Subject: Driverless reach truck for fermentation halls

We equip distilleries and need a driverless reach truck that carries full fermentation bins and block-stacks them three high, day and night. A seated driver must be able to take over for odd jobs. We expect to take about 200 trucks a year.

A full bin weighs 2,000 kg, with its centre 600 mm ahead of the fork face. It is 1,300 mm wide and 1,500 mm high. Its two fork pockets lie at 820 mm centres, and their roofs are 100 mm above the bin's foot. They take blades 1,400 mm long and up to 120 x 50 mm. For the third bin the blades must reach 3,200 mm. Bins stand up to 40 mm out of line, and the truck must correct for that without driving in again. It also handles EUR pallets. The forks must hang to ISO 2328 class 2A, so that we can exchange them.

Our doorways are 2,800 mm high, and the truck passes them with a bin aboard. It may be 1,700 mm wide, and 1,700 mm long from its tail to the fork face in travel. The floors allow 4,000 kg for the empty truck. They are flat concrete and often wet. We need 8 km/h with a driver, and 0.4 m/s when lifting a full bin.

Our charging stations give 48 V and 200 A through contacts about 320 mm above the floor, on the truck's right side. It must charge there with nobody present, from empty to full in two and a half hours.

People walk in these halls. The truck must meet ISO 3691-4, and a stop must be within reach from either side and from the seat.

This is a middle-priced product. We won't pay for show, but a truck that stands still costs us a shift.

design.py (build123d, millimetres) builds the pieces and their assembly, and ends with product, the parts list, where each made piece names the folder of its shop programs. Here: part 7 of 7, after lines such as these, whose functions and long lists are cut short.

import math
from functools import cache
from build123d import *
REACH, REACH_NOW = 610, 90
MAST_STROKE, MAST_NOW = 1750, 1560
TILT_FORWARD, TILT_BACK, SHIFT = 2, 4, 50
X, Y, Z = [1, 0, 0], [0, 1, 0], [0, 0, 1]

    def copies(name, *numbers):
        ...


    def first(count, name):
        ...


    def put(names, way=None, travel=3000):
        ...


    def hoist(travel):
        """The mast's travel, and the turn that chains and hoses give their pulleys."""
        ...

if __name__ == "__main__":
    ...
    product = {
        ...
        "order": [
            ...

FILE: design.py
            put(first(4, "Screen screw"), X, 30),
            put(["Cable duct-1"], [-1, 0, 0]),
            put(first(4, "Duct screw"), [-1, 0, 0], 22),
            {"group": "pendant holder", "steps": [
                put(["Pendant box-1"]),
                put(["Box end-1"], [0, 0, -1]),
                put(["Box end-2"], Z),
                put(["Box lip-1"], X),
            ]},
            put(["@pendant holder"], [0, -1, 0]),
            {"put": first(2, "U bolt"), "path": [[0, 120, -4], [180, 0, 0], [0, -900, 0]]},
            {"put": first(4, "U bolt nut"), "path": [[0, -40, 1.4], [0, 0, 25], [250, 0, 0], [0, -900, 0]]},
            {"group": "floor", "steps": [
                put(["Floor plate-1"]),
                put(["Pedestal-1"], Z),
                put(["Pedestal top-1"], Z),
                put(first(2, "Pedal"), Z),
                put(["Presence pedal-1"], Z),
                put(first(6, "Pedal screw"), Z, 20),
                {"group": "column", "steps": [
                    put(["Steering column-1"]),
                    put(first(8, "Column nut"), [0, 0, -1], 60),
                    put(first(6, "Console nut"), [0.5, 0, 0.866], 60),
                ]},
                put(["@column"], Z),
                {"put": first(8, "Column screw"), "path": [[0, 0, -40], [-400, 0, 0]]},
            ]},
            {"put": ["@floor"], "path": [[0, 0, 345], [200, 0, 0], [0, -900, 0]]},
            {"put": first(5, "Floor screw"), "path": [[0, 0, 380], [0, -900, 0]]},
            {"put": ["Bay lid-1"], "path": [[0, 0, 20], [-300, 0, 0], [0, -900, 0]]},
            put(first(2, "Bay lid screw"), Z, 26),
            {"group": "hood", "steps": [
                put(["Hood top-1"]),
                put(["Hood wall-1"], [0, 0, -1]),
                put(["Hood side-1"], [0, 0, -1]),
                put(["Fan-1"], Y, 200),
                put(first(4, "Fan screw"), [0.003, -0.999, 0.035], 22),
                put(["Vent filter-1"], [0.076, -0.996, 0.035], 60),
            ]},
            {"put": ["@hood"], "path": [[0, 0, 3], [0, -900, 0]]},
            put(first(3, "Hood screw"), Z, 30),
            {"put": ["Seat-1"], "path": [[0, 0, 30], [-130, 0, 0], [0, -900, 0]]},
            put(first(4, "Seat bolt"), Z, 26),
            {"put": ["Pendant-1"], "path": [[0, 0, 50], [150, 0, 0], [0, -900, 0]]},
            put(["Head cover-1"], [0.5, 0, 0.866], 100),
            put(first(2, "Head cover screw"), [0.5, 0, 0.866], 40),
            put(["Display-1", "Display glass-1"], [0.5, 0, 0.866], 100),
            put(["Wheel sensor-1", "Hand wheel-1"], [0.5, 0, 0.866], 100),
            {"put": first(4, "Console screw"), "path": [[50.0, 0, 86.6], [150, 0, 0], [0, -900, 0]]},
            {"group": "roof sensors", "steps": [
                put(["Sensor mount-1"]),
                put(["Mount cheek-1"], X),
                put(["Mount cheek-2"], [-1, 0, 0]),
                put(["Lidar base-1", "Lidar-1", "Lidar dome-1"], Z),
                put(["Depth camera-1"], [0, 0.707, -0.707], 60),
                put(first(2, "Roof sensor screw"), Z, 20),
                put(copies("Roof sensor screw", 3, 4), [0, 0.707, -0.707], 20),
            ]},
            put(["@roof sensors"], Z),
            put(first(2, "Sensor mount screw"), Z, 24),
            put(["Beacon-1"], Z),
            put(["Light strip-1"], X, 60),
            put(["Light strip-2"], [-1, 0, 0], 60),
            put(["Side lamp-1"], X, 60),
            put(["Side lamp-2"], [-1, 0, 0], 60),
            put(["Rear lamp-1"], [0, 0, -1], 200),
            put(copies("Lamp screw", 1, 2, 5, 6), X, 20),
            put(copies("Lamp screw", 3, 4, 7, 8), [-1, 0, 0], 20),
            put(copies("Lamp screw", 11, 12), Z, 20),
            {"put": copies("Lamp screw", 9, 10), "path": [[0, 0, -200], [0, -900, 0]]},
            put(["Mirror-1", "Mirror glass-1"], [0, 0, -1], 200),
            put(first(2, "Mirror screw"), [0, -1, 0], 22),
            put(["Low scanner-1"], X),
            put(["Low scanner-2"], [-1, 0, 0]),
            put(["Low scanner-3"], [0, 0, -1], 200),
            put(first(2, "Reach switch"), Z, 200),
            put(first(6, "Switch screw"), [0, 0, -1], 22),
            put(copies("Switch screw", 7, 8, 9, 10), Z, 22),
            put(["Charging block-1", "Charging face-1"] + first(2, "Charging terminal"), X),
            put(first(2, "Face screw"), X, 40),
            put(first(2, "Charging strip"), X),
            put(first(4, "Strip screw"), X, 30),
            put(["Reach encoder-1"], X),
            put(first(4, "Stand screw"), Z, 26),
        ],
        "show": [
            {"move": {"reach": REACH - REACH_NOW}, "seconds": 0.9},
            {"move": {**hoist(120), "tilt": TILT_BACK, "sideshift": 40}, "seconds": 0.7},
            {"move": {"reach": -REACH_NOW, "sideshift": 0}, "seconds": 0.8},
            {"move": hoist(130 - MAST_NOW), "seconds": 1.6},
            {"move": {"traction": 300}, "seconds": 1.2},
            {"move": {"steer": 90}, "seconds": 0.8},
        ],
    }
